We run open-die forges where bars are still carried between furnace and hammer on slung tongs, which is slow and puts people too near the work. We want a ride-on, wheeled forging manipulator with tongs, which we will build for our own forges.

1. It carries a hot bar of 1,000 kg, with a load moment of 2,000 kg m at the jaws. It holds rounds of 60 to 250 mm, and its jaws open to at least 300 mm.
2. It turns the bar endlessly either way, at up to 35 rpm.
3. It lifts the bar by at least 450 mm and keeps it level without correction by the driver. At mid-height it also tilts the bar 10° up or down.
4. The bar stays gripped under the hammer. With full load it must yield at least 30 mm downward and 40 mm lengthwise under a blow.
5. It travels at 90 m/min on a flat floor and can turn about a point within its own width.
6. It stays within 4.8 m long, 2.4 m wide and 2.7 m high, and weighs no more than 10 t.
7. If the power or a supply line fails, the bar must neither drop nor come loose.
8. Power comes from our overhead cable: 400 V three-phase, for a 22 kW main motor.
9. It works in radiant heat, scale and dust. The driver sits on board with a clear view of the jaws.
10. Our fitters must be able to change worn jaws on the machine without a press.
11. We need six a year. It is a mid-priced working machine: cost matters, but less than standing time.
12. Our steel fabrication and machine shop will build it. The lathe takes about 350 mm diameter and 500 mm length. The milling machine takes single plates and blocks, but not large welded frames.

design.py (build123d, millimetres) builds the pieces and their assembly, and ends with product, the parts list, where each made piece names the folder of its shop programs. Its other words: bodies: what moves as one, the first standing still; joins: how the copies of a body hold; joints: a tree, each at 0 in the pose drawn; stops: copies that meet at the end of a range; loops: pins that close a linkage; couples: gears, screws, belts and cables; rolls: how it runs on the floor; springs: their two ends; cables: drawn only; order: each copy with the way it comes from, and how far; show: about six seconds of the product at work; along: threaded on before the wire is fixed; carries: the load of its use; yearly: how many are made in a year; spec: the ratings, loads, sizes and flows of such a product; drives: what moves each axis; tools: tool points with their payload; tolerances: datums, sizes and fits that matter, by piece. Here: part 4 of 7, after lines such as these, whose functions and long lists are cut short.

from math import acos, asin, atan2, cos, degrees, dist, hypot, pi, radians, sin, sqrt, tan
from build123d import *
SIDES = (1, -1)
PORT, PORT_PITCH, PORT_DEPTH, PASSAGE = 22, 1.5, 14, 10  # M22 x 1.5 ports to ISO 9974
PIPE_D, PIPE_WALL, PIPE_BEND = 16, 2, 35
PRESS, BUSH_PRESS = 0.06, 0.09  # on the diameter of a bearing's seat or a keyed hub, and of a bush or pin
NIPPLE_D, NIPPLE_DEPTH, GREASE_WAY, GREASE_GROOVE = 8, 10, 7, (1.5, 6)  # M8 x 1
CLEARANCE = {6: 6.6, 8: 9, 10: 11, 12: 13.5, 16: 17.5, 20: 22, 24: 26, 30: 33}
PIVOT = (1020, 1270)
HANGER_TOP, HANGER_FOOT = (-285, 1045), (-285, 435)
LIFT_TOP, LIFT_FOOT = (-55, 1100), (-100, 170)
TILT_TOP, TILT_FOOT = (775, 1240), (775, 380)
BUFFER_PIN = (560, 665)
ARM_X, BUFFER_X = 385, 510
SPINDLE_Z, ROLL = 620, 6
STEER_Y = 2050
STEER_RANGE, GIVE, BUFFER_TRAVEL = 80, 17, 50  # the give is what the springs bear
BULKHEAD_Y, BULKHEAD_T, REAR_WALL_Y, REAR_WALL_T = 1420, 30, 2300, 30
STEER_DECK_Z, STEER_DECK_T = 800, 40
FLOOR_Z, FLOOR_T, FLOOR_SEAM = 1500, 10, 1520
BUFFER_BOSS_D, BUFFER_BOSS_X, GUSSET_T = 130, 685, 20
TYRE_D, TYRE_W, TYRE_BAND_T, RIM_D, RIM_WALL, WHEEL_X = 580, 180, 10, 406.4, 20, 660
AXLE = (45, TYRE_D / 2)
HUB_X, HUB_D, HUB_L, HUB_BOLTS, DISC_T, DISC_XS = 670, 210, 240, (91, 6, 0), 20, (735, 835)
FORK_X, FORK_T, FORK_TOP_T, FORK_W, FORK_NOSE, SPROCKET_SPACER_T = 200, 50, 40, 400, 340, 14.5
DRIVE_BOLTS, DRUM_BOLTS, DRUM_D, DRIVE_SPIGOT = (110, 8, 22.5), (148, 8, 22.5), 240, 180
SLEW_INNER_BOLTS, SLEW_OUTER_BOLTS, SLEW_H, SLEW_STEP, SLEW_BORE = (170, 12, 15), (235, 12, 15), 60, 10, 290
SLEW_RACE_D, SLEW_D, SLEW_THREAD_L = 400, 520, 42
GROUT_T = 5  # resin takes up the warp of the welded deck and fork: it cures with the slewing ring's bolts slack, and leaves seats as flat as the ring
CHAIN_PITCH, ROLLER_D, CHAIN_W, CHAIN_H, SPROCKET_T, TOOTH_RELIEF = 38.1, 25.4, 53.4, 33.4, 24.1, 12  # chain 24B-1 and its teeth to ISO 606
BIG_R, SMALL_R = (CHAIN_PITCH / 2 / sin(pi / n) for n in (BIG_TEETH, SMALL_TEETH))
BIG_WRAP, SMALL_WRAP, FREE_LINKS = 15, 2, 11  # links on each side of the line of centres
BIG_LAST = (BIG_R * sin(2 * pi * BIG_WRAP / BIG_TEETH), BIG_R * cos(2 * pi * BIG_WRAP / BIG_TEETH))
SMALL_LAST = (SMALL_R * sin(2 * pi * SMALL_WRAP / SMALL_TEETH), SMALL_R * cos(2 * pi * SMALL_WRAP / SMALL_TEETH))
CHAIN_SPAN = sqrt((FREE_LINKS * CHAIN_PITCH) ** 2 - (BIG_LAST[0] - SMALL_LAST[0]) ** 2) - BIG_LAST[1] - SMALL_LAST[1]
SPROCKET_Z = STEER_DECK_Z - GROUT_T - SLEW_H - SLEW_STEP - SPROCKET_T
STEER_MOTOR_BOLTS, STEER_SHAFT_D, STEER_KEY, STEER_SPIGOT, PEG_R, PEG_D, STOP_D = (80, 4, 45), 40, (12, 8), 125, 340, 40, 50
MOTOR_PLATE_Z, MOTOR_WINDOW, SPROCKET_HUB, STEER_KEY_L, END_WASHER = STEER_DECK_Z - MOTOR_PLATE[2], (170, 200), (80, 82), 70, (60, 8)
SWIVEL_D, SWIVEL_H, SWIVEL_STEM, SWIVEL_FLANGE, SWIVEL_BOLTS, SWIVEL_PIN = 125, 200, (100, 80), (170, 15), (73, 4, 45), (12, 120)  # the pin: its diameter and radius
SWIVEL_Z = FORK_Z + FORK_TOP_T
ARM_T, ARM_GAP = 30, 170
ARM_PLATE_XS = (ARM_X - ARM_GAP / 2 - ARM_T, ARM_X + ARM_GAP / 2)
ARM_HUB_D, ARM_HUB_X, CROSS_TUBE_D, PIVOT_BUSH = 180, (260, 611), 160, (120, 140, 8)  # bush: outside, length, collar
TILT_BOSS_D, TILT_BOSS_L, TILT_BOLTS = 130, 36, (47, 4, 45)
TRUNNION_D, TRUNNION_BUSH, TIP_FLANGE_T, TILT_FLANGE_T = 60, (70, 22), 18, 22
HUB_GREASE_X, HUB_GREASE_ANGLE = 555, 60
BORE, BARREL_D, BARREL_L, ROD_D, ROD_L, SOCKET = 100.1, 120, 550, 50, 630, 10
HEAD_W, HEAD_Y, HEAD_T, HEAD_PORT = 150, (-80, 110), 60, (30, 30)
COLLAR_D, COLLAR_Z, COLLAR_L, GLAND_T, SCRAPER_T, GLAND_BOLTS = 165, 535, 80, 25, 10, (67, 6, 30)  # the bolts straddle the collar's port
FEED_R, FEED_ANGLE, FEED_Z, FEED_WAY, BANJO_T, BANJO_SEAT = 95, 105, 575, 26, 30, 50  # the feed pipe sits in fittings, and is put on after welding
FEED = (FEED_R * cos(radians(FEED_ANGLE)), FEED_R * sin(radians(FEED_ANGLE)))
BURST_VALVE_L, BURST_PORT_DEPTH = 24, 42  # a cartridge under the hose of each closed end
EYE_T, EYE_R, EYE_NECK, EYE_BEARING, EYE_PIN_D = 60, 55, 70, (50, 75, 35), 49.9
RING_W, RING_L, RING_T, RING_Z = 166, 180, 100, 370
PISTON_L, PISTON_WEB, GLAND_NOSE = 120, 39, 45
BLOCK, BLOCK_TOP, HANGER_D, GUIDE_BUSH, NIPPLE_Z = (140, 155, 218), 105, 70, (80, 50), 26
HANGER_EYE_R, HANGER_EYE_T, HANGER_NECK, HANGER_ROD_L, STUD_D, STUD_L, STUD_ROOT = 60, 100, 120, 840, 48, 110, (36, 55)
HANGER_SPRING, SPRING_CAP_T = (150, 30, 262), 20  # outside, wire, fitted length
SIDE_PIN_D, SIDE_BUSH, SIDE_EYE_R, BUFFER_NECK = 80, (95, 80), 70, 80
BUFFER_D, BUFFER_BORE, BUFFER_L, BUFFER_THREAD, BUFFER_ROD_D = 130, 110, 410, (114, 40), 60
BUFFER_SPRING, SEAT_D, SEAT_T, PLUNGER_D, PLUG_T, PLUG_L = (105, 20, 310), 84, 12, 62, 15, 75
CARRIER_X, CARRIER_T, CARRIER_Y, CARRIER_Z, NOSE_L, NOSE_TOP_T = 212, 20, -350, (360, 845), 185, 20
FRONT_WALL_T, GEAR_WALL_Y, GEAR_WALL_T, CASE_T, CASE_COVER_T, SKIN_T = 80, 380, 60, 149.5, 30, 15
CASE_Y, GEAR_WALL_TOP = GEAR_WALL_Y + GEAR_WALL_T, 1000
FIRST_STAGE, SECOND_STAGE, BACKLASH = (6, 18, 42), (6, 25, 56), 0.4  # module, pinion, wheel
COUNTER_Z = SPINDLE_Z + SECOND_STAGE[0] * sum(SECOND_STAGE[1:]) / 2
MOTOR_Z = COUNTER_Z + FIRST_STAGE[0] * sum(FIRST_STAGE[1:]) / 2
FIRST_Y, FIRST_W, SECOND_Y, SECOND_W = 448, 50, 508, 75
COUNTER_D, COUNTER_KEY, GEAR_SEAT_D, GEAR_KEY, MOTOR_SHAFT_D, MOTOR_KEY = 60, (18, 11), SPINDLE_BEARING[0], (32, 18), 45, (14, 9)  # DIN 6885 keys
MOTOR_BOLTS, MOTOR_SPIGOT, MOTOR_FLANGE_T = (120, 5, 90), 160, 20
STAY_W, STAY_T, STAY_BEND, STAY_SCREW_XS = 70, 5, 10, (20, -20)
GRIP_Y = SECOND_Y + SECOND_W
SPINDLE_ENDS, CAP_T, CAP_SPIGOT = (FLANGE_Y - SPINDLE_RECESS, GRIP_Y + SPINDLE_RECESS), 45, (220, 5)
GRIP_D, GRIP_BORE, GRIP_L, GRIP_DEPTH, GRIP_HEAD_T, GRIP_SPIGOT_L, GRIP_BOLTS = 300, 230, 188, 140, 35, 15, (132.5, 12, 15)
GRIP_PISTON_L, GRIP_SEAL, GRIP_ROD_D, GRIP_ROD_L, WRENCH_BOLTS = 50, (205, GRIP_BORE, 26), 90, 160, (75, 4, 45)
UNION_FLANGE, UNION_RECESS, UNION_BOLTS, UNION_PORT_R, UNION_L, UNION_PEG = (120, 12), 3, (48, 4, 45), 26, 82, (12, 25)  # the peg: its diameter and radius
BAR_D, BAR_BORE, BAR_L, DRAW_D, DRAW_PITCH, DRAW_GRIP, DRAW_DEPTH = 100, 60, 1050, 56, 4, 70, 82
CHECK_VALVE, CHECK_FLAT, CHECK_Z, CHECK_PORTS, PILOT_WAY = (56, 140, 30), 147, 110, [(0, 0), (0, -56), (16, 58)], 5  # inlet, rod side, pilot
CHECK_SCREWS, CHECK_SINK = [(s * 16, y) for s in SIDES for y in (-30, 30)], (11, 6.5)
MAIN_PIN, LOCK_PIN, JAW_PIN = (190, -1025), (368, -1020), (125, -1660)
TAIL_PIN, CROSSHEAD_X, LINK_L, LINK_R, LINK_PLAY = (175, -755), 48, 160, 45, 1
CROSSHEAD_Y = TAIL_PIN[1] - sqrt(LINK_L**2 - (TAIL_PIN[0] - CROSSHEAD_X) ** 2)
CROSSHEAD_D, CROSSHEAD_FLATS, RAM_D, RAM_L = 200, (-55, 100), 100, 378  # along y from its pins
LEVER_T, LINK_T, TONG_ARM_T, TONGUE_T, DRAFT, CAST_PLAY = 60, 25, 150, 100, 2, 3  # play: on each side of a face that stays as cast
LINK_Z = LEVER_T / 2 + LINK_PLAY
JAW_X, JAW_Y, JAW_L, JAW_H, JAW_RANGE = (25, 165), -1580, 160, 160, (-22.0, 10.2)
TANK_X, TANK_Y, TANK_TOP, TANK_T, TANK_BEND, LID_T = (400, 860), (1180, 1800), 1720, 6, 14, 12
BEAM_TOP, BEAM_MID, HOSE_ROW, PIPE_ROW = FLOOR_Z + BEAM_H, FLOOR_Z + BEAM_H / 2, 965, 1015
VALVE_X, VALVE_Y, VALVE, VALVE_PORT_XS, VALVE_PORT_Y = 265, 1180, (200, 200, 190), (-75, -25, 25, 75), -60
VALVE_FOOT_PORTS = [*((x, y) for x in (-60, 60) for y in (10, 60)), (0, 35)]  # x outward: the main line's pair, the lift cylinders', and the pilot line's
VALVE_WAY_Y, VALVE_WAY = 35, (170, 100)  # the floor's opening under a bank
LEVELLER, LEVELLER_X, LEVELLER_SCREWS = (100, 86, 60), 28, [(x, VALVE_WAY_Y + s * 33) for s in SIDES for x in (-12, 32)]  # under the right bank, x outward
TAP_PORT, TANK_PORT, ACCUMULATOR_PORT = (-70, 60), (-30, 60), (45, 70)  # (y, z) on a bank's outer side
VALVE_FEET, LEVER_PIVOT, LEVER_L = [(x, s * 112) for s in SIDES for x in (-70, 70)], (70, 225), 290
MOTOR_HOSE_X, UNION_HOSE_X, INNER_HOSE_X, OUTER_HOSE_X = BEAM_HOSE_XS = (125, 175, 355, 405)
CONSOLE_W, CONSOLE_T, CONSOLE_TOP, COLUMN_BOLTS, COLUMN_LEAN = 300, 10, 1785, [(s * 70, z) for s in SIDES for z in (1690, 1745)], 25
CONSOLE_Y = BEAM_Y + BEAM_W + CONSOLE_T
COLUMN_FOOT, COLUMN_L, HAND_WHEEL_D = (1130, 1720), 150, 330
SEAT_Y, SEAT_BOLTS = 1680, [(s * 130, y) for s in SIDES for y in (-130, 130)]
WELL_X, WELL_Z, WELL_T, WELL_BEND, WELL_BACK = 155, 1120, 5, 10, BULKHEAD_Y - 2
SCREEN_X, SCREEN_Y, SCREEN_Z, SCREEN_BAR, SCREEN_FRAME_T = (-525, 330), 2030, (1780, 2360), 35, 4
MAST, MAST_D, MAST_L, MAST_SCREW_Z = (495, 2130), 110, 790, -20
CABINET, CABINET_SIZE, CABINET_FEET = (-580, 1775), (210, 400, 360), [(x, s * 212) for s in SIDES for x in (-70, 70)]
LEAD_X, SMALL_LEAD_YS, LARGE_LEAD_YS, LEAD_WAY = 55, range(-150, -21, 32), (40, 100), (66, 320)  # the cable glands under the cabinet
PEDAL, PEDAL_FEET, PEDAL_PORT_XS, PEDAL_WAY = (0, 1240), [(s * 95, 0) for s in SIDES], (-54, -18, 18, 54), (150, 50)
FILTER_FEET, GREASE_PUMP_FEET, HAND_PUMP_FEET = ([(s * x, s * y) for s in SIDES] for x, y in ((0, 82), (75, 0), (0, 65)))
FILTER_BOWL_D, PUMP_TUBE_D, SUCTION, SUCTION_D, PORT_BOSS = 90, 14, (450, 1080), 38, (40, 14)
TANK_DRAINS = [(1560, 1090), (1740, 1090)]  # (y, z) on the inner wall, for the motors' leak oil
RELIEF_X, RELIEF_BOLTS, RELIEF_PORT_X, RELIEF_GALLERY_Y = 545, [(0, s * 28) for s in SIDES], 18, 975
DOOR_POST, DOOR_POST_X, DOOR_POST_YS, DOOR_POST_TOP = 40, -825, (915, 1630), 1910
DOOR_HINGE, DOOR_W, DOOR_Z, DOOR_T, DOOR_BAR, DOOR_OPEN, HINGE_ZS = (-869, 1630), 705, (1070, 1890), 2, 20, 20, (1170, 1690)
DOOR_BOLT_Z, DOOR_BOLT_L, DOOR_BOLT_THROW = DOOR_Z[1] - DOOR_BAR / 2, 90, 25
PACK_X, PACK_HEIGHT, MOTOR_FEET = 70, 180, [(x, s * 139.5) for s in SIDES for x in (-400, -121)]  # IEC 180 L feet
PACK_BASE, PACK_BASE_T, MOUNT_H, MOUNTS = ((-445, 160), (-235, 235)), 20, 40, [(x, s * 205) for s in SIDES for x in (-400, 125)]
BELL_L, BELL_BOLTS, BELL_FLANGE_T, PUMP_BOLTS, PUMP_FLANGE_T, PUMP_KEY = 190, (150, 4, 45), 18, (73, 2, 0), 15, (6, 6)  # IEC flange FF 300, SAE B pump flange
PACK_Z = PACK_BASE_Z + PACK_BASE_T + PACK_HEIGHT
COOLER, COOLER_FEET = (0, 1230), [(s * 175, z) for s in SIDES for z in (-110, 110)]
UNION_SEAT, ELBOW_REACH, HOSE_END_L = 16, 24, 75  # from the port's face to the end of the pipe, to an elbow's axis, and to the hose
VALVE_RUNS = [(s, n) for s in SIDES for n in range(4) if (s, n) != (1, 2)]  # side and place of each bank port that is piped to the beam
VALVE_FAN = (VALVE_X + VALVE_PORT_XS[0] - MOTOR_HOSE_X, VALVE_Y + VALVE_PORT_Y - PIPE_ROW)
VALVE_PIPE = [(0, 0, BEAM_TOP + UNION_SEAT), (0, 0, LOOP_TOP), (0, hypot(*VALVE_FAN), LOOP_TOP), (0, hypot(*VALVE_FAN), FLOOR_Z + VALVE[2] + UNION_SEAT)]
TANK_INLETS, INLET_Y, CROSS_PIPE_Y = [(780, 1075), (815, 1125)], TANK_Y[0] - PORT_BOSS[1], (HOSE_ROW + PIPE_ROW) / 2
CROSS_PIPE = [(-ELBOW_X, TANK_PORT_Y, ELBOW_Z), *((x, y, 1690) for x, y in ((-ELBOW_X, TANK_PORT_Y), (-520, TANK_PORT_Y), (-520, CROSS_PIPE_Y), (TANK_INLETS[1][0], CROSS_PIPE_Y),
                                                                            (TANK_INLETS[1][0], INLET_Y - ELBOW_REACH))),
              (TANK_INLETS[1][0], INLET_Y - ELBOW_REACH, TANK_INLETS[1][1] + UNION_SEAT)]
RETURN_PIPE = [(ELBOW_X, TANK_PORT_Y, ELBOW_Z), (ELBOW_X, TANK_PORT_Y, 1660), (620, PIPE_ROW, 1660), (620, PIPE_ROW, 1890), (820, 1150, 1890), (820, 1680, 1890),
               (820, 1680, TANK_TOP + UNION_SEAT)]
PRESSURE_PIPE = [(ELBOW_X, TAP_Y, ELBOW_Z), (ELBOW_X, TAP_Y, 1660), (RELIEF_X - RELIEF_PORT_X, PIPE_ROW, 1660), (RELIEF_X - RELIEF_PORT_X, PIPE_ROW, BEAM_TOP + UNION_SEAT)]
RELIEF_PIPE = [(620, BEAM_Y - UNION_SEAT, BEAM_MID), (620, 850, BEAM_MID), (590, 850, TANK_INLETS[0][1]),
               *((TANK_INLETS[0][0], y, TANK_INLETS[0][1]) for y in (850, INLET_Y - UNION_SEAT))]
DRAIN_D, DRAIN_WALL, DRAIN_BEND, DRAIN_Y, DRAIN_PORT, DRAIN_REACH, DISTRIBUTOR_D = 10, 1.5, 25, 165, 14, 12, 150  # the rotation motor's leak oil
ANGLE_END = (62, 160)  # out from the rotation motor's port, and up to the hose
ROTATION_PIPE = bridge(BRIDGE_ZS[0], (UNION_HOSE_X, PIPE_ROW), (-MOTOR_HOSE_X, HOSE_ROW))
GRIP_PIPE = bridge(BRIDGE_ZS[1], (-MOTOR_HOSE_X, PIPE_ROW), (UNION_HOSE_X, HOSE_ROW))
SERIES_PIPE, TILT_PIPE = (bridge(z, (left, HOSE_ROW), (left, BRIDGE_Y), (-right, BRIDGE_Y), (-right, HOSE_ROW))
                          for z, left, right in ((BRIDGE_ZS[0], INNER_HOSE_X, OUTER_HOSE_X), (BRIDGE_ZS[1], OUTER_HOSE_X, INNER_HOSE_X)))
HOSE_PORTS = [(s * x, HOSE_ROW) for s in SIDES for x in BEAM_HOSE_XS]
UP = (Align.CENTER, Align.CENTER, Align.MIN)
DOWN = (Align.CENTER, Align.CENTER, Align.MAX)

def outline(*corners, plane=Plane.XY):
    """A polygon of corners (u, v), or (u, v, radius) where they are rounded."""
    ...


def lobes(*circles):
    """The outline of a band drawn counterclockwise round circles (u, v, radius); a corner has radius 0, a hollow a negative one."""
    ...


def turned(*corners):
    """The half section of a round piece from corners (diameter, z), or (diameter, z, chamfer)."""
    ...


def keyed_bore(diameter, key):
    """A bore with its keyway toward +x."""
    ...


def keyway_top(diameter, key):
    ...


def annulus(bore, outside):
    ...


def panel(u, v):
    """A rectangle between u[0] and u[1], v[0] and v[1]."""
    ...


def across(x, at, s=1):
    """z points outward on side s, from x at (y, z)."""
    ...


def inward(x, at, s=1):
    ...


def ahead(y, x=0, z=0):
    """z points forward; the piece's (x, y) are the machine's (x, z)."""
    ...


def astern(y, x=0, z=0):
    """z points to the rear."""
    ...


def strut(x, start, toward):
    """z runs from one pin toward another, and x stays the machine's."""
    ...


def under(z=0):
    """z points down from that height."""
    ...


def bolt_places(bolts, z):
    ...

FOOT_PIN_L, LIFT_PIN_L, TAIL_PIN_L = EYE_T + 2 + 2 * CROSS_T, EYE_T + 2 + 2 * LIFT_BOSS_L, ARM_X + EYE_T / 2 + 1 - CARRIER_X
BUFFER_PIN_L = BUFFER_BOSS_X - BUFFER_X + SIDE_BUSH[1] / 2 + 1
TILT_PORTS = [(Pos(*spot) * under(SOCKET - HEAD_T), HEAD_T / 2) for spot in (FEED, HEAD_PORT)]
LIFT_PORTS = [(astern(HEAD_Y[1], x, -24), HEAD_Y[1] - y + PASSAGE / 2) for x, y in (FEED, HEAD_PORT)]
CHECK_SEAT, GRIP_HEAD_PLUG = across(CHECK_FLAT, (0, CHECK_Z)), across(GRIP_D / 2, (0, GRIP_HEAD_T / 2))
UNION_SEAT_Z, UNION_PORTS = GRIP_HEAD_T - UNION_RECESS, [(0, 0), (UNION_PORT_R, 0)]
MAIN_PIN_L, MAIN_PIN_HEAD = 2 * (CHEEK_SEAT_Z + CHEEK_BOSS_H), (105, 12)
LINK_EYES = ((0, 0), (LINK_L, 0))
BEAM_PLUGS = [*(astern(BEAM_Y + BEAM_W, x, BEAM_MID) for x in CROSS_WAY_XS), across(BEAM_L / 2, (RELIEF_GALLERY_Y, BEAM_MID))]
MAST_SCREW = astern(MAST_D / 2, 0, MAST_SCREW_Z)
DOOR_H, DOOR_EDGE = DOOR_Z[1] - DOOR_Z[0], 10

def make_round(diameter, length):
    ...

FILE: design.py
def make_slewing_outer():
    top, race, rib = SLEW_STEP + SLEW_H, SLEW_RACE_D + 0.2, SLEW_RACE_D + 16.2
    with BuildPart() as ring:
        revolve(turned((SLEW_D, SLEW_STEP), (race, SLEW_STEP), (race, 24.9), (rib, 24.9), (rib, 45.1), (race, 45.1), (race, top), (SLEW_D, top)), Axis.Z)
        with Locations(*bolt_places(SLEW_OUTER_BOLTS, top)):
            Hole(16 / 2, SLEW_THREAD_L)
    return ring.part


def make_grout(bore, outside, bolts):
    """Poured between foam dams; sleeves keep it off the bolts."""
    with BuildPart() as bed:
        extrude(annulus(bore, outside), GROUT_T)
        with PolarLocations(*bolts):
            Hole(CLEARANCE[16] / 2)
    return bed.part


def chain_pins():
    end = (SMALL_LAST[0], -CHAIN_SPAN - SMALL_LAST[1])
    strand = [[a + (b - a) * k / FREE_LINKS for a, b in zip(BIG_LAST, end)] for k in range(4, FREE_LINKS - 2)]
    return [(s * x, y) for s in SIDES for x, y in strand]


def make_chain():
    side = (CHAIN_W - SPROCKET_T) / 2
    with BuildPart() as chain:
        for z in (-side, SPROCKET_T + 0.2):
            for grow, mode in ((CHAIN_H / 2, Mode.ADD), (-CHAIN_H / 2, Mode.SUBTRACT)):
                extrude(Pos(0, 0, z) * lobes((0, 0, BIG_R + grow), (0, -CHAIN_SPAN, SMALL_R + grow)), side - 0.2, mode=mode)
        with Locations(*((x, y, -1) for x, y in chain_pins())):
            Cylinder(ROLLER_D / 2, SPROCKET_T + 2, align=UP)
    return chain.part


def make_steering_motor():
    """The flange stands on z = 0, the shaft points down."""
    with BuildPart() as motor:
        extrude(outline(*((x * 72, y * 72, 15) for x, y in ((1, 1), (-1, 1), (-1, -1), (1, -1)))), 18)
        revolve(turned((0, -10), (STEER_SPIGOT, -10), (STEER_SPIGOT, 70), (130, 70), (130, 210, 8), (0, 210)), Axis.Z)
        with PolarLocations(*STEER_MOTOR_BOLTS):
            Hole(CLEARANCE[12] / 2, 30)
        revolve(turned((0, -10), (45.2, -10), (45.2, 19.9), (60.2, 19.9), (60.2, 60.1), (0, 60.1)), Axis.Z, mode=Mode.SUBTRACT)
    return motor.part


def make_steering_shaft():
    shoulder = SPROCKET_Z + SPROCKET_HUB[1] - STEER_DECK_Z
    end = shoulder - SPROCKET_HUB[1] + 1
    with BuildPart() as shaft:
        revolve(turned((0, end), (STEER_SHAFT_D, end, 1), (STEER_SHAFT_D, shoulder), (45, shoulder), (45, 20), (60, 20), (60, 60), (0, 60)), Axis.Z)
        with Locations((0, 0, end + 5)):
            Box(keyway_top(STEER_SHAFT_D, STEER_KEY) - 0.4, STEER_KEY[0], STEER_KEY_L, align=(Align.MIN, Align.CENTER, Align.MIN))
        with Locations(under(end)):
            Hole(12 / 2, 26)
    return shaft.part


def make_swivel_rotor():
    """Its flange stands on the fork, and its stem reaches down through it."""
    (stem, depth), (flange, height) = SWIVEL_STEM, SWIVEL_FLANGE
    with BuildPart() as rotor:
        revolve(turned((0, -depth), (stem, -depth, 2), (stem, 0), (flange, 0), (flange, height, 1), (70, height), (70, 150), (80, 150), (80, 170), (0, 170)), Axis.Z)
        with PolarLocations(*SWIVEL_BOLTS):
            Hole(CLEARANCE[10] / 2)
    return rotor.part


def make_swivel_housing():
    """Its lug floats on a pin in the deck."""
    lug, foot = STEER_DECK_Z + STEER_DECK_T + 3 - SWIVEL_Z, SWIVEL_FLANGE[1] + 15
    with BuildPart() as housing:
        revolve(turned((70.2, foot), (SWIVEL_D, foot, 2), (SWIVEL_D, SWIVEL_H, 3), (0, SWIVEL_H), (0, 170.1), (80.2, 170.1), (80.2, 149.9), (70.2, 149.9)), Axis.Z)
        extrude(Pos(0, 0, lug) * panel((-20, 20), (SWIVEL_D / 2 - 10, SWIVEL_PIN[1] + 20)), 10)
        with Locations((0, SWIVEL_PIN[1])):
            Hole(SWIVEL_PIN[0] / 2 + 1)
    return housing.part


def make_wheel_motor():
    """The fixed half of the wheel drive; z is the machine's x."""
    with BuildPart() as motor:
        revolve(turned((0, -100), (170, -100), (170, -60), (150, -60), (150, 62), (200, 62), (200, FORK_X - 25), (260, FORK_X - 25), (260, FORK_X), (DRIVE_SPIGOT, FORK_X),
                       (DRIVE_SPIGOT, FORK_X + FORK_T), (160, FORK_X + FORK_T), (160, 380, 10), (0, 380)), Axis.Z)
        with Locations(*bolt_places(DRIVE_BOLTS, FORK_X)):
            Hole(16 / 2, 25)
    return motor.part


def make_wheel_drum():
    with BuildPart() as drum:
        revolve(turned((0, -150), (DRUM_D, -150, 8), (DRUM_D, DISC_T / 2), (330, DISC_T / 2), (330, 35), (DRUM_D, 35), (DRUM_D, 60), (150.2, 60), (150.2, -59.9), (170.2, -59.9),
                       (170.2, -100.1), (0, -100.1)), Axis.Z)
        with PolarLocations(*DRUM_BOLTS):
            Hole(16 / 2)
    return drum.part


MOTOR_PORTS, MOTOR_DRAIN = [across(98, (0, 195), s) for s in SIDES], ahead(-DISTRIBUTOR_D / 2, 0, GEAR_WALL_Y - DRAIN_Y)


def make_star_motor():
    """Five cylinders round a crankcase; the flange stands on z = 0, the shaft points down."""
    with BuildPart() as motor:
        revolve(turned((0, -15), (MOTOR_SPIGOT, -15, 1), (MOTOR_SPIGOT, 0), (285, 0), (285, MOTOR_FLANGE_T, 3), (180, MOTOR_FLANGE_T), (180, 150, 12), (DISTRIBUTOR_D, 150), (DISTRIBUTOR_D, 235),
                       (162, 235), (162, 255, 6),
                       (70, 255), (70, 262, 3), (0, 262)), Axis.Z)
        with PolarLocations(0.001, 5, MOTOR_BOLTS[2] + 36):
            with Locations(across(60, (0, 90))):
                Cylinder(42, 95, align=UP)
            with Locations(across(150, (0, 90))):
                Box(92, 92, 24, align=UP)
            with Locations((115, 0, 135)):
                Box(110, 36, 24)
        with Locations(*MOTOR_PORTS):
            Box(56, 60, 40, align=DOWN)
            Hole(PORT / 2, PORT_DEPTH)
        with Locations(MOTOR_DRAIN):
            Cylinder(13, 10, align=DOWN)
            Hole(DRAIN_PORT / 2, PORT_DEPTH)
        with PolarLocations(*MOTOR_BOLTS):
            Hole(CLEARANCE[16] / 2, 30)
        revolve(turned((0, -15), (55.2, -15), (55.2, 29.9), (80.2, 29.9), (80.2, 120.1), (0, 120.1)), Axis.Z, mode=Mode.SUBTRACT)
    return motor.part


def make_star_shaft():
    """z points to the rear from the motor's flange."""
    seat, end = FIRST_Y - GEAR_WALL_Y, FIRST_Y + FIRST_W - GEAR_WALL_Y
    with BuildPart() as shaft:
        revolve(turned((0, -120), (80, -120), (80, -30), (55, -30), (55, seat), (MOTOR_SHAFT_D, seat), (MOTOR_SHAFT_D, end, 1), (0, end)), Axis.Z)
        with Locations((0, 0, seat)):
            Box(keyway_top(MOTOR_SHAFT_D, MOTOR_KEY) - 0.4, MOTOR_KEY[0], FIRST_W - 3, align=(Align.MIN, Align.CENTER, Align.MIN))
    return shaft.part


def make_union_rotor():
    with BuildPart() as rotor:
        revolve(turned((0, 0), (UNION_FLANGE[0], 0, 0.5), UNION_FLANGE, (45, UNION_FLANGE[1]), (45, 48), (55, 48), (55, 60), (0, 60)), Axis.Z)
        with PolarLocations(*UNION_BOLTS):
            Hole(CLEARANCE[10] / 2)
        with Locations(*UNION_PORTS):
            Hole(PASSAGE / 2, 8)
    return rotor.part


def make_union_housing():
    with BuildPart() as housing:
        revolve(turned((45.2, 24), (72, 24), (72, UNION_L, 3), (0, UNION_L), (0, 60.1), (55.2, 60.1), (55.2, 47.9), (45.2, 47.9)), Axis.Z)
        with Locations((0, UNION_PEG[1], UNION_L)):
            Cylinder(UNION_PEG[0] / 2, 3 * STAY_T, align=UP)
    return housing.part


def make_check_valve():
    with BuildPart() as valve:
        Box(*CHECK_VALVE, align=UP)
        with Locations(*((x, y, CHECK_VALVE[2]) for x, y in CHECK_SCREWS)):
            CounterBoreHole(CLEARANCE[6] / 2, CHECK_SINK[0] / 2, CHECK_SINK[1], CHECK_VALVE[2])
        with Locations(*CHECK_PORTS):
            Hole(4, 8)
    return valve.part


def make_port_stud():
    """The threaded foot of a fitting, below z = 0."""
    return make_round(PORT, 12).moved(Pos(0, 0, -12))


def make_fitting(socket, sleeve_d=22):
    """A straight fitting with its nut; a pipe or hose enters from above."""
    with BuildPart() as fitting:
        add(make_port_stud())
        with BuildSketch(Plane.XY, Plane.XY.offset(UNION_SEAT)):
            RegularPolygon(27 / 2, 6, major_radius=False)
        extrude(amount=12)
        Cylinder(11, 34, align=UP)
        if not socket:
            with Locations((0, 0, 34)):
                Cylinder(sleeve_d / 2, HOSE_END_L - 34, align=UP)
        Hole(6)
        if socket:
            with Locations((0, 0, UNION_SEAT)):
                Cylinder(PIPE_D / 2, 20, align=UP, mode=Mode.SUBTRACT)
    return fitting.part


def make_elbow():
    """The pipe enters from +y."""
    with BuildPart() as elbow:
        add(make_port_stud())
        Box(24, 24, ELBOW_REACH + 12, align=UP)
        add(astern(0, 0, ELBOW_REACH) * (make_fitting(True) & Pos(0, 0, 12) * make_round(40, 30)))
        Hole(6, ELBOW_REACH + 6)
        with Locations(astern(UNION_SEAT, 0, ELBOW_REACH)):
            Hole(6, UNION_SEAT)
    return elbow.part


def make_banjo_body():
    """It lies on the collar's flat; the pipe enters from +x."""
    with BuildPart() as body:
        Box(36, 36, BANJO_T, align=UP)
        with Locations(across(0, (0, BANJO_T / 2))):
            Cylinder(11, BANJO_SEAT, align=UP)
        add(across(BANJO_SEAT - UNION_SEAT, (0, BANJO_T / 2)) * (make_fitting(True) & Pos(0, 0, UNION_SEAT) * make_round(40, 30)))
        Hole(PORT / 2 + 0.1)
        with Locations(across(0, (0, BANJO_T / 2))):
            Cylinder(6, BANJO_SEAT, align=UP, mode=Mode.SUBTRACT)
    return body.part


def make_banjo_screw():
    with BuildPart() as screw:
        with BuildSketch(Plane.XY.offset(BANJO_T)):
            RegularPolygon(27 / 2, 6, major_radius=False)
        extrude(amount=8)
        Cylinder(PORT / 2, BANJO_T, align=UP)
        add(make_port_stud())
        Hole(6, BANJO_T - 6)
        with Locations(across(0, (0, BANJO_T / 2))):
            Hole(PASSAGE / 2)
    return screw.part


def make_angle_hose_end():
    """The hose leaves along +x."""
    out, up = ANGLE_END
    with BuildPart() as end:
        add(make_port_stud())
        with BuildSketch(Plane.XY, Plane.XY.offset(UNION_SEAT), across(50, (0, out))):
            RegularPolygon(27 / 2, 6, major_radius=False)
        extrude(amount=12)
        Cylinder(10, out, align=UP)
        with Locations((0, 0, out)):
            Box(26, 26, 26)
        with Locations(across(0, (0, out))):
            Cylinder(10, up - 50, align=UP)
        with Locations(across(up, (0, out))):
            Cylinder(13, 50, align=DOWN)
    return end.part


def make_drain_elbow():
    """The pipe enters from +x."""
    with BuildPart() as elbow:
        Cylinder(DRAIN_PORT / 2, 12, align=DOWN)
        Box(19, 19, DRAIN_REACH + 9, align=UP)
        with Locations(across(0, (0, DRAIN_REACH))):
            Cylinder(9, UNION_SEAT + 14, align=UP)
        with Locations(across(UNION_SEAT, (0, DRAIN_REACH))):
            Cylinder(DRAIN_D / 2, 14, align=UP, mode=Mode.SUBTRACT)
    return elbow.part


def make_screw_plug():
    with BuildPart() as plug:
        add(make_port_unit((27, 0), (27, 4, 0.5)))
        with BuildSketch(Plane.XY.offset(4)):
            RegularPolygon(10 / 2, 6, major_radius=False)
        extrude(amount=-7, mode=Mode.SUBTRACT)
    return plug.part


def make_taper_plug():
    with BuildPart() as plug:
        add(make_port_stud())
        with BuildSketch():
            RegularPolygon(10 / 2, 6, major_radius=False)
        extrude(amount=-7, mode=Mode.SUBTRACT)
    return plug.part


def make_small_fitting(height, stud=NIPPLE_D):
    """A nipple or union with a stud of 1 mm pitch."""
    with BuildPart() as fitting:
        with BuildSketch():
            RegularPolygon((stud + 3) / 2, 6, major_radius=False)
        extrude(amount=height)
        Cylinder(stud / 2, NIPPLE_D, align=DOWN)
        Hole(1.5)
    return fitting.part


def make_suction_valve():
    with BuildPart() as valve:
        revolve(turned((SUCTION_D, 0), (48, 0), (48, 15), (68, 15, 3), (68, 70, 3), (44, 70), (44, 110, 1), (SUCTION_D, 110)), Axis.Z)
        with Locations(ahead(-30, 0, 42)):
            Cylinder(10, 22, align=UP)
        with Locations((0, -54, 30)):
            Box(22, 5, 110, align=UP)
    return valve.part


def make_grommet(hole, plate):
    """Its flange lies below z = 0, its lip beyond the plate."""
    with BuildPart() as grommet:
        revolve(turned((hole - 10, -4, 2), (hole + 14, -4, 1), (hole + 14, 0), (hole, 0), (hole, plate), (hole + 4, plate), (hole - 2, plate + 4), (hole - 10, plate + 4, 2)),
                Axis.Z)
    return grommet.part


SMALL_LEAD, LARGE_LEAD = (20, 24, 28, 10), (40, 46, 45, 25)  # cable glands: thread, across flats, length, bore


def make_cable_gland(thread_d, flats, length, bore):
    with BuildPart() as gland:
        with BuildSketch():
            RegularPolygon(flats / 2, 6, major_radius=False)
        extrude(amount=length / 2)
        revolve(turned((0, -9), (thread_d, -9), (thread_d, 0), (flats - 1, 0), (flats - 1, length, 3), (0, length)), Axis.Z)
        Hole(bore / 2)
    return gland.part


def make_earth_stud():
    with BuildPart() as stud:
        revolve(turned((0, 0), (20, 0), (20, 12), (14, 12), (14, 19), (8, 19), (8, 22), (0, 22)), Axis.Z)
    return stud.part


def make_grease_nipple():
    with BuildPart() as nipple:
        revolve(turned((0, -8), (10, -8), (10, 0), (18, 0), (18, 6), (8, 6), (8, 10), (16, 10), (16, 13), (0, 13)), Axis.Z)
    return nipple.part


def make_port_unit(*corners):
    """A round unit that screws into a port, from its outline (diameter, z)."""
    with BuildPart() as unit:
        revolve(turned((0, 0), *corners, (0, corners[-1][1])), Axis.Z)
        add(make_port_stud())
    return unit.part


def make_return_filter():
    with BuildPart() as unit:
        add(make_foot_plate(110, 190, FILTER_FEET))
        revolve(turned((0, -320), (FILTER_BOWL_D, -320, 15), (FILTER_BOWL_D, 0), (106, 0), (106, 70), (0, 70)), Axis.Z)
        with Locations((0, 0, 70)):
            Box(130, 130, 70, align=UP)
        with Locations((0, 0, 140)):
            Cylinder(45, 14, align=UP)
    return unit.part


def make_level_switch():
    with BuildPart() as switch:
        add(make_port_unit((45, 0), (45, 60, 4)))
        Cylinder(8, 250, align=DOWN)
    return switch.part


def make_grease_pump():
    with BuildPart() as pump:
        add(make_foot_plate(175, 74, GREASE_PUMP_FEET))
        revolve(turned((0, 0), (70, 0), (70, 100), (110, 100, 4), (110, 195), (0, 195)), Axis.Z)
    return pump.part


def make_grease_can():
    with BuildPart() as can:
        revolve(turned((0, 0), (110, 0), (110, -10), (125, -10), (125, 150, 8), (0, 150)), Axis.Z)
    return can.part


def make_hand_pump():
    with BuildPart() as pump:
        add(make_foot_plate(74, 155, HAND_PUMP_FEET))
        revolve(turned((0, -450), (PUMP_TUBE_D, -450), (PUMP_TUBE_D, 0), (70, 0), (70, 150), (22, 150), (22, 390), (34, 390), (34, 460, 5), (0, 460)), Axis.Z)
        with Locations((0, 0, 110)):
            Box(100, 90, 120, align=UP)
    return pump.part


def make_foot_plate(width, length, feet):
    with BuildPart() as plate:
        Box(width, length, 10, align=UP)
        with Locations(*feet):
            Hole(CLEARANCE[10] / 2)
    return plate.part


LEVELLER_PORTS, LEVELLER_SEATS = [Pos(-x, y) * under(-LEVELLER[2]) for x, y in VALVE_FOOT_PORTS[2:]], [Pos(-x, y) * under() for x, y in LEVELLER_SCREWS]
ACCUMULATOR_SEAT = across(VALVE[0] / 2, ACCUMULATOR_PORT, -1)


def foot_ports(s):
    """On the right, all but the main line's are in the levelling valve."""
    return [Pos(s * x, y) * under() for x, y in (VALVE_FOOT_PORTS if s > 0 else VALVE_FOOT_PORTS[:2])]


def bank_threads(s):
    """Rows of (diameter, pitch, places, depth) for the bank on side s: below, on top, and on its outer side."""
    ports = [*foot_ports(s), *(Pos(s * VALVE_PORT_XS[n], VALVE_PORT_Y, VALVE[2]) for side, n in VALVE_RUNS if side == s), across(VALVE[0] / 2, TANK_PORT, s)]
    if s > 0:
        return [(PORT, PORT_PITCH, [*ports, across(VALVE[0] / 2, TAP_PORT)], PORT_DEPTH)]
    return [(PORT, PORT_PITCH, ports, PORT_DEPTH), (PORT, PORT_PITCH, [ACCUMULATOR_SEAT], BURST_PORT_DEPTH), (8, 1.25, LEVELLER_SEATS, 22)]


def make_valve_bank(s):
    width, length, height = VALVE
    with BuildPart() as bank:
        add(make_foot_plate(width, length + 50, VALVE_FEET))
        Box(width, length - 24, height - 12, align=UP)
        with Locations(*((x, 0) for x in VALVE_PORT_XS)):
            Box(46, length - 10, height, align=UP)
        for diameter, _, places, depth in bank_threads(s):
            with Locations(*places):
                Hole(diameter / 2, depth)
        with Locations((0, LEVER_PIVOT[0], height)):
            Box(50, 48, LEVER_PIVOT[1] - height + 22, align=UP)
        with Locations((0, *LEVER_PIVOT)):
            Sphere(16.1, mode=Mode.SUBTRACT)
            Cone(8, 15, 23, align=UP, mode=Mode.SUBTRACT)
    return bank.part


def make_levelling_valve():
    """In the right bank's coordinates."""
    with BuildPart() as valve:
        with Locations((-LEVELLER_X, VALVE_WAY_Y)):
            Box(*LEVELLER, align=DOWN)
        with Locations(*LEVELLER_PORTS):
            Hole(PORT / 2, PORT_DEPTH)
        with Locations(*LEVELLER_SEATS):
            Hole(CLEARANCE[8] / 2)
    return valve.part


def make_valve_lever():
    """Ball, boot, stem and knob."""
    with BuildPart() as lever:
        Sphere(16)
        revolve(turned((0, 0), (12, 0), (12, 35), (40, 45), (40, 160), (12, 210), (12, LEVER_L), (0, LEVER_L)), Axis.Z)
        with Locations((0, 0, LEVER_L)):
            Sphere(17)
    return lever.part


PEDAL_PORTS = [Pos(x, 0) * under() for x in PEDAL_PORT_XS]


def make_pedal_valve():
    with BuildPart() as pedal:
        add(make_foot_plate(220, 110, PEDAL_FEET))
        Box(150, 100, 50, align=UP)
        with Locations(*(Pos(s * 42, 0, 62) * Rot(-20, 0, 0) for s in SIDES)):
            Box(66, 150, 10)
        with Locations(*((s * 42, 0, 50) for s in SIDES)):
            Box(20, 20, 10, align=UP)
        with Locations(*PEDAL_PORTS):
            Hole(PORT / 2, PORT_DEPTH)
    return pedal.part


def make_relief_valve():
    with BuildPart() as valve:
        Box(84, 84, 60, align=UP)
        with Locations(astern(42, 0, 30)):
            Cylinder(20, 45, align=UP)
        with Locations(*RELIEF_BOLTS):
            Hole(CLEARANCE[8] / 2)
    return valve.part


SMALL_LEADS, LARGE_LEADS = ([Pos(LEAD_X, y) * under() for y in ys] for ys in (SMALL_LEAD_YS, LARGE_LEAD_YS))
STOP_BUTTONS = [Pos(60, -60, CABINET_SIZE[2]), across(CABINET_SIZE[0] / 2 + 6, (120, 100), -1)]  # by the driver's right hand, and for people on the ground


def make_cabinet():
    width, length, height = CABINET_SIZE
    with BuildPart() as cabinet:
        add(make_foot_plate(width - 20, length + 50, CABINET_FEET))
        Box(width, length, height, align=UP)
        with Locations((-width / 2, 0, height / 2 + 5)):
            Box(12, length - 30, height - 40)
        with Locations(across(width / 2 + 6, (-120, 260), -1)):
            Cylinder(28, 25, align=UP)
        for places, size in ((SMALL_LEADS, SMALL_LEAD), (LARGE_LEADS, LARGE_LEAD)):
            with Locations(*places):
                Hole(size[0] / 2, 12)
        with Locations(*STOP_BUTTONS):
            Hole(PORT / 2, PORT_DEPTH)
    return cabinet.part


def make_mast_head():
    with BuildPart() as head:
        revolve(turned((0, -40), (MAST_D - 11, -40, 2), (MAST_D - 11, 0), (MAST_D + 4, 0), (MAST_D + 4, 75, 8), (0, 75)), Axis.Z)
        with Locations(MAST_SCREW):
            Hole(8 / 2, 25)
    return head.part


COLUMN = Pos(0, *COLUMN_FOOT) * Rot(-COLUMN_LEAN, 0, 0)


def make_steering_unit():
    """In the machine's coordinates, on its bracket behind the console."""
    with BuildPart() as unit:
        with Locations((0, CONSOLE_Y, 1718)):
            Box(170, 50, 85, align=(Align.CENTER, Align.MIN, Align.CENTER))
        with Locations(COLUMN):
            Box(90, 84, 90)
            Cylinder(22, COLUMN_L - 30, align=UP)
            with Locations((0, 0, 40)):
                Cylinder(10.1, COLUMN_L, align=UP, mode=Mode.SUBTRACT)
                Cylinder(15.1, 20.2, mode=Mode.SUBTRACT)
        with Locations(*(ahead(CONSOLE_Y, x, z) for x, z in COLUMN_BOLTS)):
            Hole(10 / 2, 20)
    return unit.part


def make_hand_wheel():
    with BuildPart() as wheel:
        revolve(turned((0, 30), (30, 30), (30, 50), (20, 50), (20, COLUMN_L - 25), (60, COLUMN_L - 25), (60, COLUMN_L + 10, 8), (0, COLUMN_L + 10)), Axis.Z)
        with Locations((0, 0, COLUMN_L + 30)):
            Torus(HAND_WHEEL_D / 2 - 12, 12)
        with PolarLocations(20, 3, 30), Locations(Pos(0, 0, COLUMN_L - 5) * Rot(0, 75, 0)):
            Box(8, 18, HAND_WHEEL_D / 2 - 27, align=UP)
    return wheel.part


SEAT_BACK_Z = 80


def make_seat():
    """Base, cushion, back and headrest; z = 0 is its underside."""
    def cushion(rows):
        with BuildPart() as pad:
            for z, y, width, depth in rows:
                with BuildSketch(Plane.XY.offset(z)), Locations((0, y)):
                    RectangleRounded(width, depth, min(depth / 2 - 2, 70))
            loft()
        return pad.part

    with BuildPart() as seat:
        Box(320, 350, 40, align=UP)
        add(cushion([(35, -20, 440, 440), (75, -20, 490, 480), (120, -20, 450, 440)]))
        add(cushion([(SEAT_BACK_Z, 195, 440, 100), (450, 215, 480, 130), (650, 245, 370, 110), (785, 265, 270, 75)]))
        add(cushion([(775, 262, 220, 55), (815, 262, 295, 100), (880, 264, 290, 105), (930, 268, 220, 60)]))
        with Locations(*(Pos(x, y) * under() for x, y in SEAT_BOLTS)):
            Hole(10 / 2, 22)
    return seat.part


def make_hinge_half(pin):
    """A weld-on hinge: the half with the pin stands below z = 0, with its leaf toward +x."""
    with BuildPart() as half:
        Cylinder(9, 50, align=DOWN if pin else UP)
        Box(24 if pin else DOOR_EDGE, 12, 50, align=(Align.MIN, Align.CENTER, Align.MAX if pin else Align.MIN))
        Cylinder(5 if pin else 5.1, 35 if pin else 36, align=UP, mode=Mode.ADD if pin else Mode.SUBTRACT)
    return half.part


BOLT_KNOB_Z = 25


def make_door_bolt_case():
    """z runs along the bolt; its foot reaches to the door's rail at -x."""
    with BuildPart() as case:
        extrude(panel((DOOR_HINGE[0] + DOOR_BAR / 2 - DOOR_POST_X, 12), (-12, 12)), DOOR_BOLT_L)
        Hole(12.4 / 2)
        with Locations((0, 0, BOLT_KNOB_Z - 4)):
            Box(8.4, 13, DOOR_BOLT_THROW + 8, align=(Align.CENTER, Align.MIN, Align.MIN), mode=Mode.SUBTRACT)
    return case.part


def make_door_bolt():
    with BuildPart() as bolt:
        revolve(turned((0, 0), (12, 0), (12, DOOR_BOLT_L, 3), (0, DOOR_BOLT_L)), Axis.Z)
        with Locations(astern(0, 0, BOLT_KNOB_Z)):
            Cylinder(4, 30, align=UP)
    return bolt.part


PACK_TERMINALS, PACK_EYE_X = (-230, -200, 0), -200
PACK_LEAD = Pos(PACK_TERMINALS) * Pos(0, -20, 90)


def make_pump_motor():
    """x runs along the shaft from the flange's face, z = 0 is the shaft's height."""
    with BuildPart() as motor:
        add(Rot(0, 90, 0) * make_motor_body())
        with Locations(*((-260, s * 139.5, -PACK_HEIGHT) for s in SIDES)):
            Box(340, 70, 20, align=UP)
        with Locations(*((-260, s * 110, -PACK_HEIGHT) for s in SIDES)):
            Box(220, 20, 80, align=UP)
        with Locations(PACK_TERMINALS):
            Box(180, 120, 180)
        extrude(ahead(6, PACK_EYE_X, 172) * annulus(30, 54), 12)
        with Locations(*((x, y, 10 - PACK_HEIGHT) for x, y in MOTOR_FEET)):
            Hole(14.5 / 2, 12)
        with Locations(PACK_LEAD):
            Hole(LARGE_LEAD[0] / 2, 12)
    return motor.part


def make_motor_body():
    with BuildPart() as body:
        revolve(turned((0, -608), (345, -608, 25), (345, -488), (300, -488), (300, -45), (240, -45), (240, -18), (350, -18), (350, 0), (55.2, 0), (55.2, -60), (200.2, -60),
                       (200.2, -400),
                       (0, -400)), Axis.Z)
        with Locations((0, 0, -269)), PolarLocations(155, 24, 7.5):
            Box(24, 6, 438)
        with PolarLocations(*BELL_BOLTS):
            Hole(16 / 2, 18)
    return body.part


def make_pump_rotor():
    with BuildPart() as rotor:
        revolve(turned((0, -399.9), (200, -399.9), (200, -60.1), (55, -60.1), (55, 0), (48, 0), (48, 110, 1), (0, 110)), Axis.Z)
        with Locations((0, 0, 55)):
            Box(keyway_top(48, MOTOR_KEY) - 0.4, MOTOR_KEY[0], 50, align=(Align.MIN, Align.CENTER, Align.MIN))
    return rotor.part


def make_pump_shaft():
    with BuildPart() as shaft:
        revolve(turned((0, -58), (22, -58, 1), (22, 60), (50, 60), (50, 150), (0, 150)), Axis.Z)
        with Locations((0, 0, -55)):
            Box(keyway_top(22, PUMP_KEY) - 0.4, PUMP_KEY[0], 32, align=(Align.MIN, Align.CENTER, Align.MIN))
    return shaft.part


def make_bell_housing():
    with BuildPart() as bell:
        revolve(turned((220, 0), (350, 0), (350, BELL_FLANGE_T), (240, BELL_FLANGE_T), (190, BELL_L - 20), (190, BELL_L), (101.6, BELL_L), (101.6, BELL_L - 20),
                       (170, BELL_L - 20)), Axis.Z)
        with PolarLocations(*BELL_BOLTS):
            Hole(CLEARANCE[16] / 2, 20)
        with Locations(*bolt_places(PUMP_BOLTS, BELL_L)):
            Hole(12 / 2, 20)
    return bell.part


def make_coupling():
    with BuildPart() as coupling:
        with Locations((0, 0, 55)):
            Cylinder(95 / 2, 115, align=UP)
        extrude(Pos(0, 0, 55) * keyed_bore(48 - PRESS, MOTOR_KEY), 57, mode=Mode.SUBTRACT)
        extrude(Pos(0, 0, 130) * keyed_bore(22 + 0.04, PUMP_KEY), 40, mode=Mode.SUBTRACT)
    return coupling.part


def make_pump():
    with BuildPart() as pump:
        revolve(turned((0, -9), (101.6, -9), (101.6, 0), (175, 0), (175, PUMP_FLANGE_T), (110, PUMP_FLANGE_T), (110, 50), (0, 50)), Axis.Z)
        for z, length in ((50, 130), (184, 90)):
            extrude(Pos(0, 0, z - 4) * lobes((0, 20, 58), (0, -20, 58)), length + 4)
        with PolarLocations(*PUMP_BOLTS):
            Hole(CLEARANCE[12] / 2, 20)
        revolve(turned((0, -9), (22.2, -9), (22.2, 59.9), (50.2, 59.9), (50.2, 150.1), (0, 150.1)), Axis.Z, mode=Mode.SUBTRACT)
    return pump.part


def make_cooler():
    with BuildPart() as cooler:
        add(make_foot_plate(380, 280, COOLER_FEET))
        Box(320, 280, 100, align=UP)
        Cylinder(125, 140, align=UP)
    return cooler.part


def make_motor_mount():
    with BuildPart() as mount:
        revolve(turned((0, -18), (12, -18), (12, 0), (55, 0), (55, MOUNT_H), (12, MOUNT_H), (12, MOUNT_H - 18), (0, MOUNT_H - 18)), Axis.Z)
    return mount.part


# Where the groups stand

def meshing(angle, below, above):
    """The turn of a gear that meshes from above with one that is turned by angle."""
    return 270 + (0.5 - (angle - 90) * below / 360) % 1 * 360 / above


STEER, REAR_AXLE = Pos(0, STEER_Y), (STEER_Y, AXLE[1])
TYRES = [*(face(WHEEL_X + TYRE_W, AXLE, s) for s in SIDES for face in (inward, across)), *(across(0, REAR_AXLE, s) for s in SIDES)]
STEER_MOTOR = STEER * Pos(0, -CHAIN_SPAN) * Rot(0, 0, 180)
STOP_ANGLE = STEER_RANGE + 2 * degrees(asin((PEG_D + STOP_D + 1) / 4 / PEG_R))
LIFT_BARREL_Z = EYE_NECK + HEAD_T - SOCKET
LIFTS = [strut(s * ARM_X, LIFT_FOOT, LIFT_TOP) * Pos(0, 0, LIFT_BARREL_Z) for s in SIDES]
TILTS = [strut(s * ARM_X, TILT_TOP, TILT_FOOT) * Pos(0, 0, -RING_Z) for s in SIDES]
CYLINDERS = LIFTS + TILTS
ROD_EYES = [*(place * Pos(0, 0, dist(LIFT_FOOT, LIFT_TOP) - LIFT_BARREL_Z) for place in LIFTS), *(place * Pos(0, 0, dist(TILT_TOP, TILT_FOOT) + RING_Z) for place in TILTS)]
EYES = [*ROD_EYES, *(place * under(-LIFT_BARREL_Z) for place in LIFTS)]
RODS = [place * Pos(0, 0, -EYE_NECK - ROD_L) for place in ROD_EYES]
PISTONS = [place * Pos(0, 0, SOCKET - PISTON_L) for place in RODS]
COLLARS = [place * Pos(0, 0, COLLAR_Z) * Rot(0, 0, FEED_ANGLE) for place in CYLINDERS]
FEED_UNIONS = [place * Pos(*FEED, SOCKET) * Rot(0, 0, FEED_ANGLE + 90) for place in CYLINDERS]
BURST_PORTS = [place * ports[1][0] for places, ports in ((LIFTS, LIFT_PORTS), (TILTS, TILT_PORTS)) for place in places]
HANGERS = [Pos(s * ARM_X, *HANGER_TOP) for s in SIDES]

HANGER_RODS = [Pos(s * ARM_X, HANGER_FOOT[0], HANGER_FOOT[1] + HANGER_NECK) for s in SIDES]
SPRING_TOP = BLOCK_TOP + HANGER_SPRING[2]
BUFFERS = [strut(s * BUFFER_X, BUFFER_PIN, HANGER_FOOT) for s in SIDES]
BUFFER_EYES = [place * end for place in BUFFERS for end in (under(), Pos(0, 0, dist(BUFFER_PIN, HANGER_FOOT)))]
BUFFER_MOUTH = BUFFER_NECK + PLUG_T + BUFFER_L
SPINDLE = Pos(0, 0, SPINDLE_Z) * Rot(0, -ROLL, 0)
TONG_SIDES = [SPINDLE, SPINDLE * Rot(0, 180, 0)]
COUNTER_TURN = meshing(ROLL, SECOND_STAGE[2], SECOND_STAGE[1])
MOTOR_TURN = meshing(COUNTER_TURN, FIRST_STAGE[2], FIRST_STAGE[1])
COUNTER, STAR_MOTOR = astern(0, 0, COUNTER_Z) * Rot(0, 0, -COUNTER_TURN), ahead(GEAR_WALL_Y, 0, MOTOR_Z)
COVER_Y, BAR_Y, GRIP_BODY = CASE_Y + CASE_T + CASE_COVER_T, CROSSHEAD_Y + RAM_L, SPINDLE * astern(GRIP_Y + CAP_T)
GRIP_HEAD, GRIP_PISTON_Y = GRIP_BODY * Pos(0, 0, GRIP_L), BAR_Y + BAR_L + GRIP_ROD_L
LINKS = [SPINDLE * Pos(s * CROSSHEAD_X, CROSSHEAD_Y) * Rot(0, 0, degrees(atan2(TAIL_PIN[1] - CROSSHEAD_Y, s * (TAIL_PIN[0] - CROSSHEAD_X)))) for s in SIDES]
LINK_ENDS = ((CROSSHEAD_X, CROSSHEAD_Y), TAIL_PIN)
LINK_PINS = [link * Pos(*eye) * Rot(0, 0, turn) * under(-LINK_Z - LINK_T) for link in LINKS for eye, turn in zip(LINK_EYES, (0, 180))]
MAIN_PINS = [SPINDLE * Pos(s * MAIN_PIN[0], MAIN_PIN[1], MAIN_PIN_L / 2) for s in SIDES]
LOCK_PINS = [SPINDLE * Pos(s * LOCK_PIN[0], LOCK_PIN[1], TONG_ARM_T / 2) for s in SIDES]
JAW_PINS = [SPINDLE * Pos(s * JAW_PIN[0], JAW_PIN[1], JAW_H / 2) for s in SIDES]
TIP_TRUNNIONS = [place for s in SIDES for place in (across(ARM_PLATE_XS[1] + ARM_T, HANGER_TOP, s), inward(ARM_PLATE_XS[0], HANGER_TOP, s))]
TILT_TRUNNIONS = [place * Pos(0, 0, TILT_BOSS_L) for s in SIDES for place in (across(ARM_X + ARM_GAP / 2, TILT_TOP, s), inward(ARM_X - ARM_GAP / 2, TILT_TOP, s))]
FOOT_PINS = [inward(ARM_X - FOOT_PIN_L / 2, LIFT_FOOT, s) for s in SIDES]
LIFT_PINS = [across(ARM_X + LIFT_PIN_L / 2, LIFT_TOP, s) for s in SIDES]
TAIL_PINS = [inward(CARRIER_X, TILT_FOOT, s) for s in SIDES]
SMALL_KEEPERS = [place * under(-length) for places, length in ((FOOT_PINS, FOOT_PIN_L), (LIFT_PINS, LIFT_PIN_L), (TAIL_PINS, TAIL_PIN_L), (LOCK_PINS, TONG_ARM_T),
    (JAW_PINS, JAW_H)) for place in places]
LARGE_KEEPERS = [*(across(BUFFER_X + SIDE_BUSH[1] / 2 + 0.5, HANGER_FOOT, s) for s in SIDES), *(inward(BUFFER_BOSS_X - BUFFER_PIN_L, BUFFER_PIN, s) for s in SIDES),
                 *(place * under(-MAIN_PIN_L) for place in MAIN_PINS)]
VALVES = [Pos(s * VALVE_X, VALVE_Y, FLOOR_Z) for s in SIDES]
DOOR = Pos(*DOOR_HINGE) * Rot(0, 0, -90 - DOOR_OPEN)
PACK = across(PACK_X, (STEER_Y, PACK_Z))
SCREEN_FACE = SCREEN_Y - SCREEN_BAR / 2
DOOR_BOLT = DOOR * across(DOOR_HINGE[1] - DOOR_POST_YS[0] - DOOR_POST / 2 - 5 - DOOR_BOLT_L, (DOOR_POST_X - DOOR_HINGE[0], DOOR_BOLT_Z))
VALVE_PIPES = [Pos(s * BEAM_HOSE_XS[n], PIPE_ROW) * Rot(0, 0, -s * (1 if n < 2 else -1) * degrees(atan2(*VALVE_FAN))) for s, n in VALVE_RUNS]
PIPES = {**{f"Valve pipe-{n + 1}": [(place * Pos(corner)).position for corner in VALVE_PIPE] for n, place in enumerate(VALVE_PIPES)},
         "Rotation pipe-1": ROTATION_PIPE, "Grip pipe-1": GRIP_PIPE, "Series pipe-1": SERIES_PIPE, "Tilt pipe-1": TILT_PIPE, "Relief pipe-1": RELIEF_PIPE,
         "Return pipe-1": RETURN_PIPE, "Pressure pipe-1": PRESSURE_PIPE, "Cross pipe-1": CROSS_PIPE}
ELBOWS = {("Return pipe-1", 0): VALVES[0] * across(VALVE[0] / 2, TANK_PORT), ("Pressure pipe-1", 0): VALVES[0] * across(VALVE[0] / 2, TAP_PORT),
          ("Cross pipe-1", 0): VALVES[1] * across(VALVE[0] / 2, TANK_PORT, -1) * Rot(0, 0, 180), ("Cross pipe-1", -1): ahead(INLET_Y, *TANK_INLETS[1])}
UNIONS = {(copy, end): Location(Plane(corners[end], z_dir=Vector(corners[on]) - Vector(corners[end]))) * Pos(0, 0, -UNION_SEAT)
          for copy, corners in PIPES.items() for end, on in ((0, 1), (-1, -2)) if (copy, end) not in ELBOWS}
BANK_FEET = [[valve * port for port in ports] for valve, ports in zip(VALVES, (foot_ports(1), [*foot_ports(-1), *LEVELLER_PORTS]))]
PEDAL_FOOT, PILOT_ENDS, ACCUMULATOR = [Pos(*PEDAL, WELL_Z) * port for port in PEDAL_PORTS], [feet[4] for feet in BANK_FEET], VALVES[1] * ACCUMULATOR_SEAT
HOSE_ENDS = [*(place * port for place in TILTS for port, _ in TILT_PORTS), *(place * port for place in LIFTS for port, _ in LIFT_PORTS),
             *(Pos(*spot, BEAM_TOP) for spot in HOSE_PORTS), *BANK_FEET[0][2:4], *BANK_FEET[1][2:4], *PEDAL_FOOT[2:]]
MAIN_ENDS = [*BANK_FEET[0][:2], *BANK_FEET[1][:2], *PEDAL_FOOT[:2]]
DRAIN_BOSSES = [inward(TANK_X[0] - TANK_T, spot) for spot in TANK_DRAINS]
DRAIN_ENDS = [place * Pos(0, 0, PORT_BOSS[1]) for place in DRAIN_BOSSES]
SMALL_GLANDS = [Pos(*CABINET, FLOOR_Z) * place for place in SMALL_LEADS]
LARGE_GLANDS = [*(Pos(*CABINET, FLOOR_Z) * place for place in LARGE_LEADS), STEER * Pos(PACK_X, 0, PACK_Z) * PACK_LEAD]
EARTH_STUDS = [Pos(-430, 1560) * under(FLOOR_Z - FLOOR_T), astern(BULKHEAD_Y + BULKHEAD_T, -500, 1400)]
ARM_HUBS = [across(ARM_HUB_X[0], PIVOT, s) * Rot(0, 0, s * HUB_GREASE_ANGLE) for s in SIDES]
SIDE_EYES = [*(place * across(0, (0, 0)) for place in BUFFER_EYES), *(across(ARM_X, HANGER_FOOT, s) * Rot(0, 0, 90 + 90 * s) for s in SIDES)]
RIMS = [*(across(WHEEL_X, AXLE, s) for s in SIDES), across(-TYRE_W, REAR_AXLE)]
NIPPLES = [*(place * Pos(0, 0, TIP_FLANGE_T) for place in TIP_TRUNNIONS), *(place * Pos(0, 0, TILT_FLANGE_T) for place in TILT_TRUNNIONS),
           *(place * astern(SIDE_EYE_R) for place in SIDE_EYES[:-2]), *(place * astern(HANGER_EYE_R) for place in SIDE_EYES[-2:])]
PLUGS = [GRIP_HEAD * GRIP_HEAD_PLUG, *BEAM_PLUGS]
